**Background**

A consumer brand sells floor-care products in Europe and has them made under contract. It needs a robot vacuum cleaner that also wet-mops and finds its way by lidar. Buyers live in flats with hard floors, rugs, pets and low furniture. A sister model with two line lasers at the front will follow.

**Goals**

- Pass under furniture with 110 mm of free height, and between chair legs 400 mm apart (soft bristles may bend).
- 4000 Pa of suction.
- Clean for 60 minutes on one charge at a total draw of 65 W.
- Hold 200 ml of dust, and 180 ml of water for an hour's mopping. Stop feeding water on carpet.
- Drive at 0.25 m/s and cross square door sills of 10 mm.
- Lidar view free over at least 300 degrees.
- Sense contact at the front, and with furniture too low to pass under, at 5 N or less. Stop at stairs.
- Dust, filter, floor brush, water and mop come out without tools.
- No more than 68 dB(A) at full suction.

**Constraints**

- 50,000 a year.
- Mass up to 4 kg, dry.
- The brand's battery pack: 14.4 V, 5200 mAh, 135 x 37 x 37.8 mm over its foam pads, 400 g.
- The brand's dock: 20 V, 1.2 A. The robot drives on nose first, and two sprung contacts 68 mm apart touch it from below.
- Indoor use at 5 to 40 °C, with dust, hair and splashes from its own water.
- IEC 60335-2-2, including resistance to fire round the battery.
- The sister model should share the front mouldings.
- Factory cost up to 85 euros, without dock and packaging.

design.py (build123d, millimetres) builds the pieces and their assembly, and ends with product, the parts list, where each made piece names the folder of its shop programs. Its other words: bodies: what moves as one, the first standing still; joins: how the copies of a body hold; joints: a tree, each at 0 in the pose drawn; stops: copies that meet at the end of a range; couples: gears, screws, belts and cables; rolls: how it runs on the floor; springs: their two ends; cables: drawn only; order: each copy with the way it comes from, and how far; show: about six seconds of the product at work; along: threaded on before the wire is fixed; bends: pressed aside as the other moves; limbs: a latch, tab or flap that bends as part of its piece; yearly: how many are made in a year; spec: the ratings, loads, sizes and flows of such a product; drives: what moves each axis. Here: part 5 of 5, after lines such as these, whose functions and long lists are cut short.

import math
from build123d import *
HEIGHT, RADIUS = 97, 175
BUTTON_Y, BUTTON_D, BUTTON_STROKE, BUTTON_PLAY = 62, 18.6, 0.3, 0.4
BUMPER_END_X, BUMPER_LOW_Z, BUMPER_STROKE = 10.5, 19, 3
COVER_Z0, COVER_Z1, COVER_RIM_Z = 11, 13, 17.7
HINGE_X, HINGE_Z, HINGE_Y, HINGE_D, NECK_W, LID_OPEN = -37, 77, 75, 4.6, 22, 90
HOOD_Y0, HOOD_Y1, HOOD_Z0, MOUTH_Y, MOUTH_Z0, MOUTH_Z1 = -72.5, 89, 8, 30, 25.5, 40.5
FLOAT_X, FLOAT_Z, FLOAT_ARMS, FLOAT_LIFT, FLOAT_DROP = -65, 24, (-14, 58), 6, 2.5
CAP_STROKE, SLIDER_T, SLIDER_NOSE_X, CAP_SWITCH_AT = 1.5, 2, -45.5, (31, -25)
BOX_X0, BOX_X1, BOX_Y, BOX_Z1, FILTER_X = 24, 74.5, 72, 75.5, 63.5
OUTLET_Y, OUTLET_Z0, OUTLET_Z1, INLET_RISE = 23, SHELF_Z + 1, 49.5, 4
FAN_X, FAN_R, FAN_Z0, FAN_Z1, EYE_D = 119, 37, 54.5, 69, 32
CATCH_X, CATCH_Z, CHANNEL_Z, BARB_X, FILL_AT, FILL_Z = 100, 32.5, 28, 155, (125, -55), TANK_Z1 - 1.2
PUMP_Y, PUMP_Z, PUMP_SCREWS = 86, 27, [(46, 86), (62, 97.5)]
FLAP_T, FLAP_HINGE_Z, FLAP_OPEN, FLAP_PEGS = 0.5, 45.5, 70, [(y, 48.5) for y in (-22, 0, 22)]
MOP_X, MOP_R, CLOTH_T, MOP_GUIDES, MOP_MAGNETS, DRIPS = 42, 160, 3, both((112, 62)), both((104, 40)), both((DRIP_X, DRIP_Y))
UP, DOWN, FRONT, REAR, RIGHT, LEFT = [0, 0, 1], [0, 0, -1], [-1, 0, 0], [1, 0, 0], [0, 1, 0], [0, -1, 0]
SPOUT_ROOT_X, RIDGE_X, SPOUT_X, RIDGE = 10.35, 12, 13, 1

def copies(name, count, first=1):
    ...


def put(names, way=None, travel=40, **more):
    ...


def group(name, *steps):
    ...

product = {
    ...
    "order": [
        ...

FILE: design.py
        group("side brush", put(copies("Side tuft", 3)), put("Side brush hub-1", UP, 15)), put("@side brush", DOWN, 20), put("Side brush screw-1", DOWN, 25),  # the hub is moulded over the tufts
        group("mop", put("Mop plate-1"), put(copies("Mop leaf", 2), UP, 10), put(copies("Mop screw", 2), UP, 15), put(["Hook tape-1", "Loop tape-1"], DOWN, 10), put("Mop cloth-1", DOWN, 10)),
        group("tank", put("Tank-1"), put("Tank valve-1", FRONT, 10), put("Tank floor-1", DOWN, 10), put(copies("Mop magnet", 2), DOWN, 10), put(["Tank plug-1", "Tank magnet-1"], UP, 10),
              put("Tank catch-1", UP, 50), put(copies("Catch screw", 2), UP, 20), put("@mop", DOWN, 15)),
        put("@tank", REAR, 140),
    ],
    "show": [
        {"move": {"power key": BUTTON_STROKE}, "seconds": 0.2},
        {"move": {"power key": 0, "lidar": 360, "fan": 720}, "seconds": 0.6},
        {"move": {"roll": 330, "lidar": 1800, "side brush": 1080, "main brush": 2160, "fan": 3600}, "seconds": 2.4, "steady": True},
        {"move": {"bumper": BUMPER_STROKE, "cap": CAP_STROKE, "brush float": FLOAT_LIFT}, "seconds": 0.3},
        {"move": {"bumper": 0, "cap": 0, "brush float": 0, "roll": 220, "caster": 180, "lidar": 2520, "side brush": 1440}, "seconds": 1},
        {"move": {"lid": LID_OPEN}, "seconds": 1},
        {"move": {"lid": 0}, "seconds": 0.8},
    ],
    "spec": {"size": [2 * RADIUS, 2 * RADIUS, HEIGHT], "grams": 3400, "volts": 14.4, "watts": 65, "flows": [
        {"of": "air", "in": [SPOUT_X - 2, 0, (MOUTH_Z0 + MOUTH_Z1) / 2], "out": [FILTER_X - 2, 0, OUTLET_Z1], "open": {"inlet flap": FLAP_OPEN}},  # from the brush to the filter
        {"of": "air", "in": [BOX_X1 + 1, 0, (OUTLET_Z0 + OUTLET_Z1) / 2], "out": [FAN_X - FAN_R + 11.5, -54, (FAN_Z0 + FAN_Z1) / 2]},  # from the filter through the blower
        *[{"of": "water", "in": [*FILL_AT, PUMP_Z], "out": [*drip, COVER_Z1]} for drip in DRIPS]]},  # from the filler through the pump to each nozzle
}
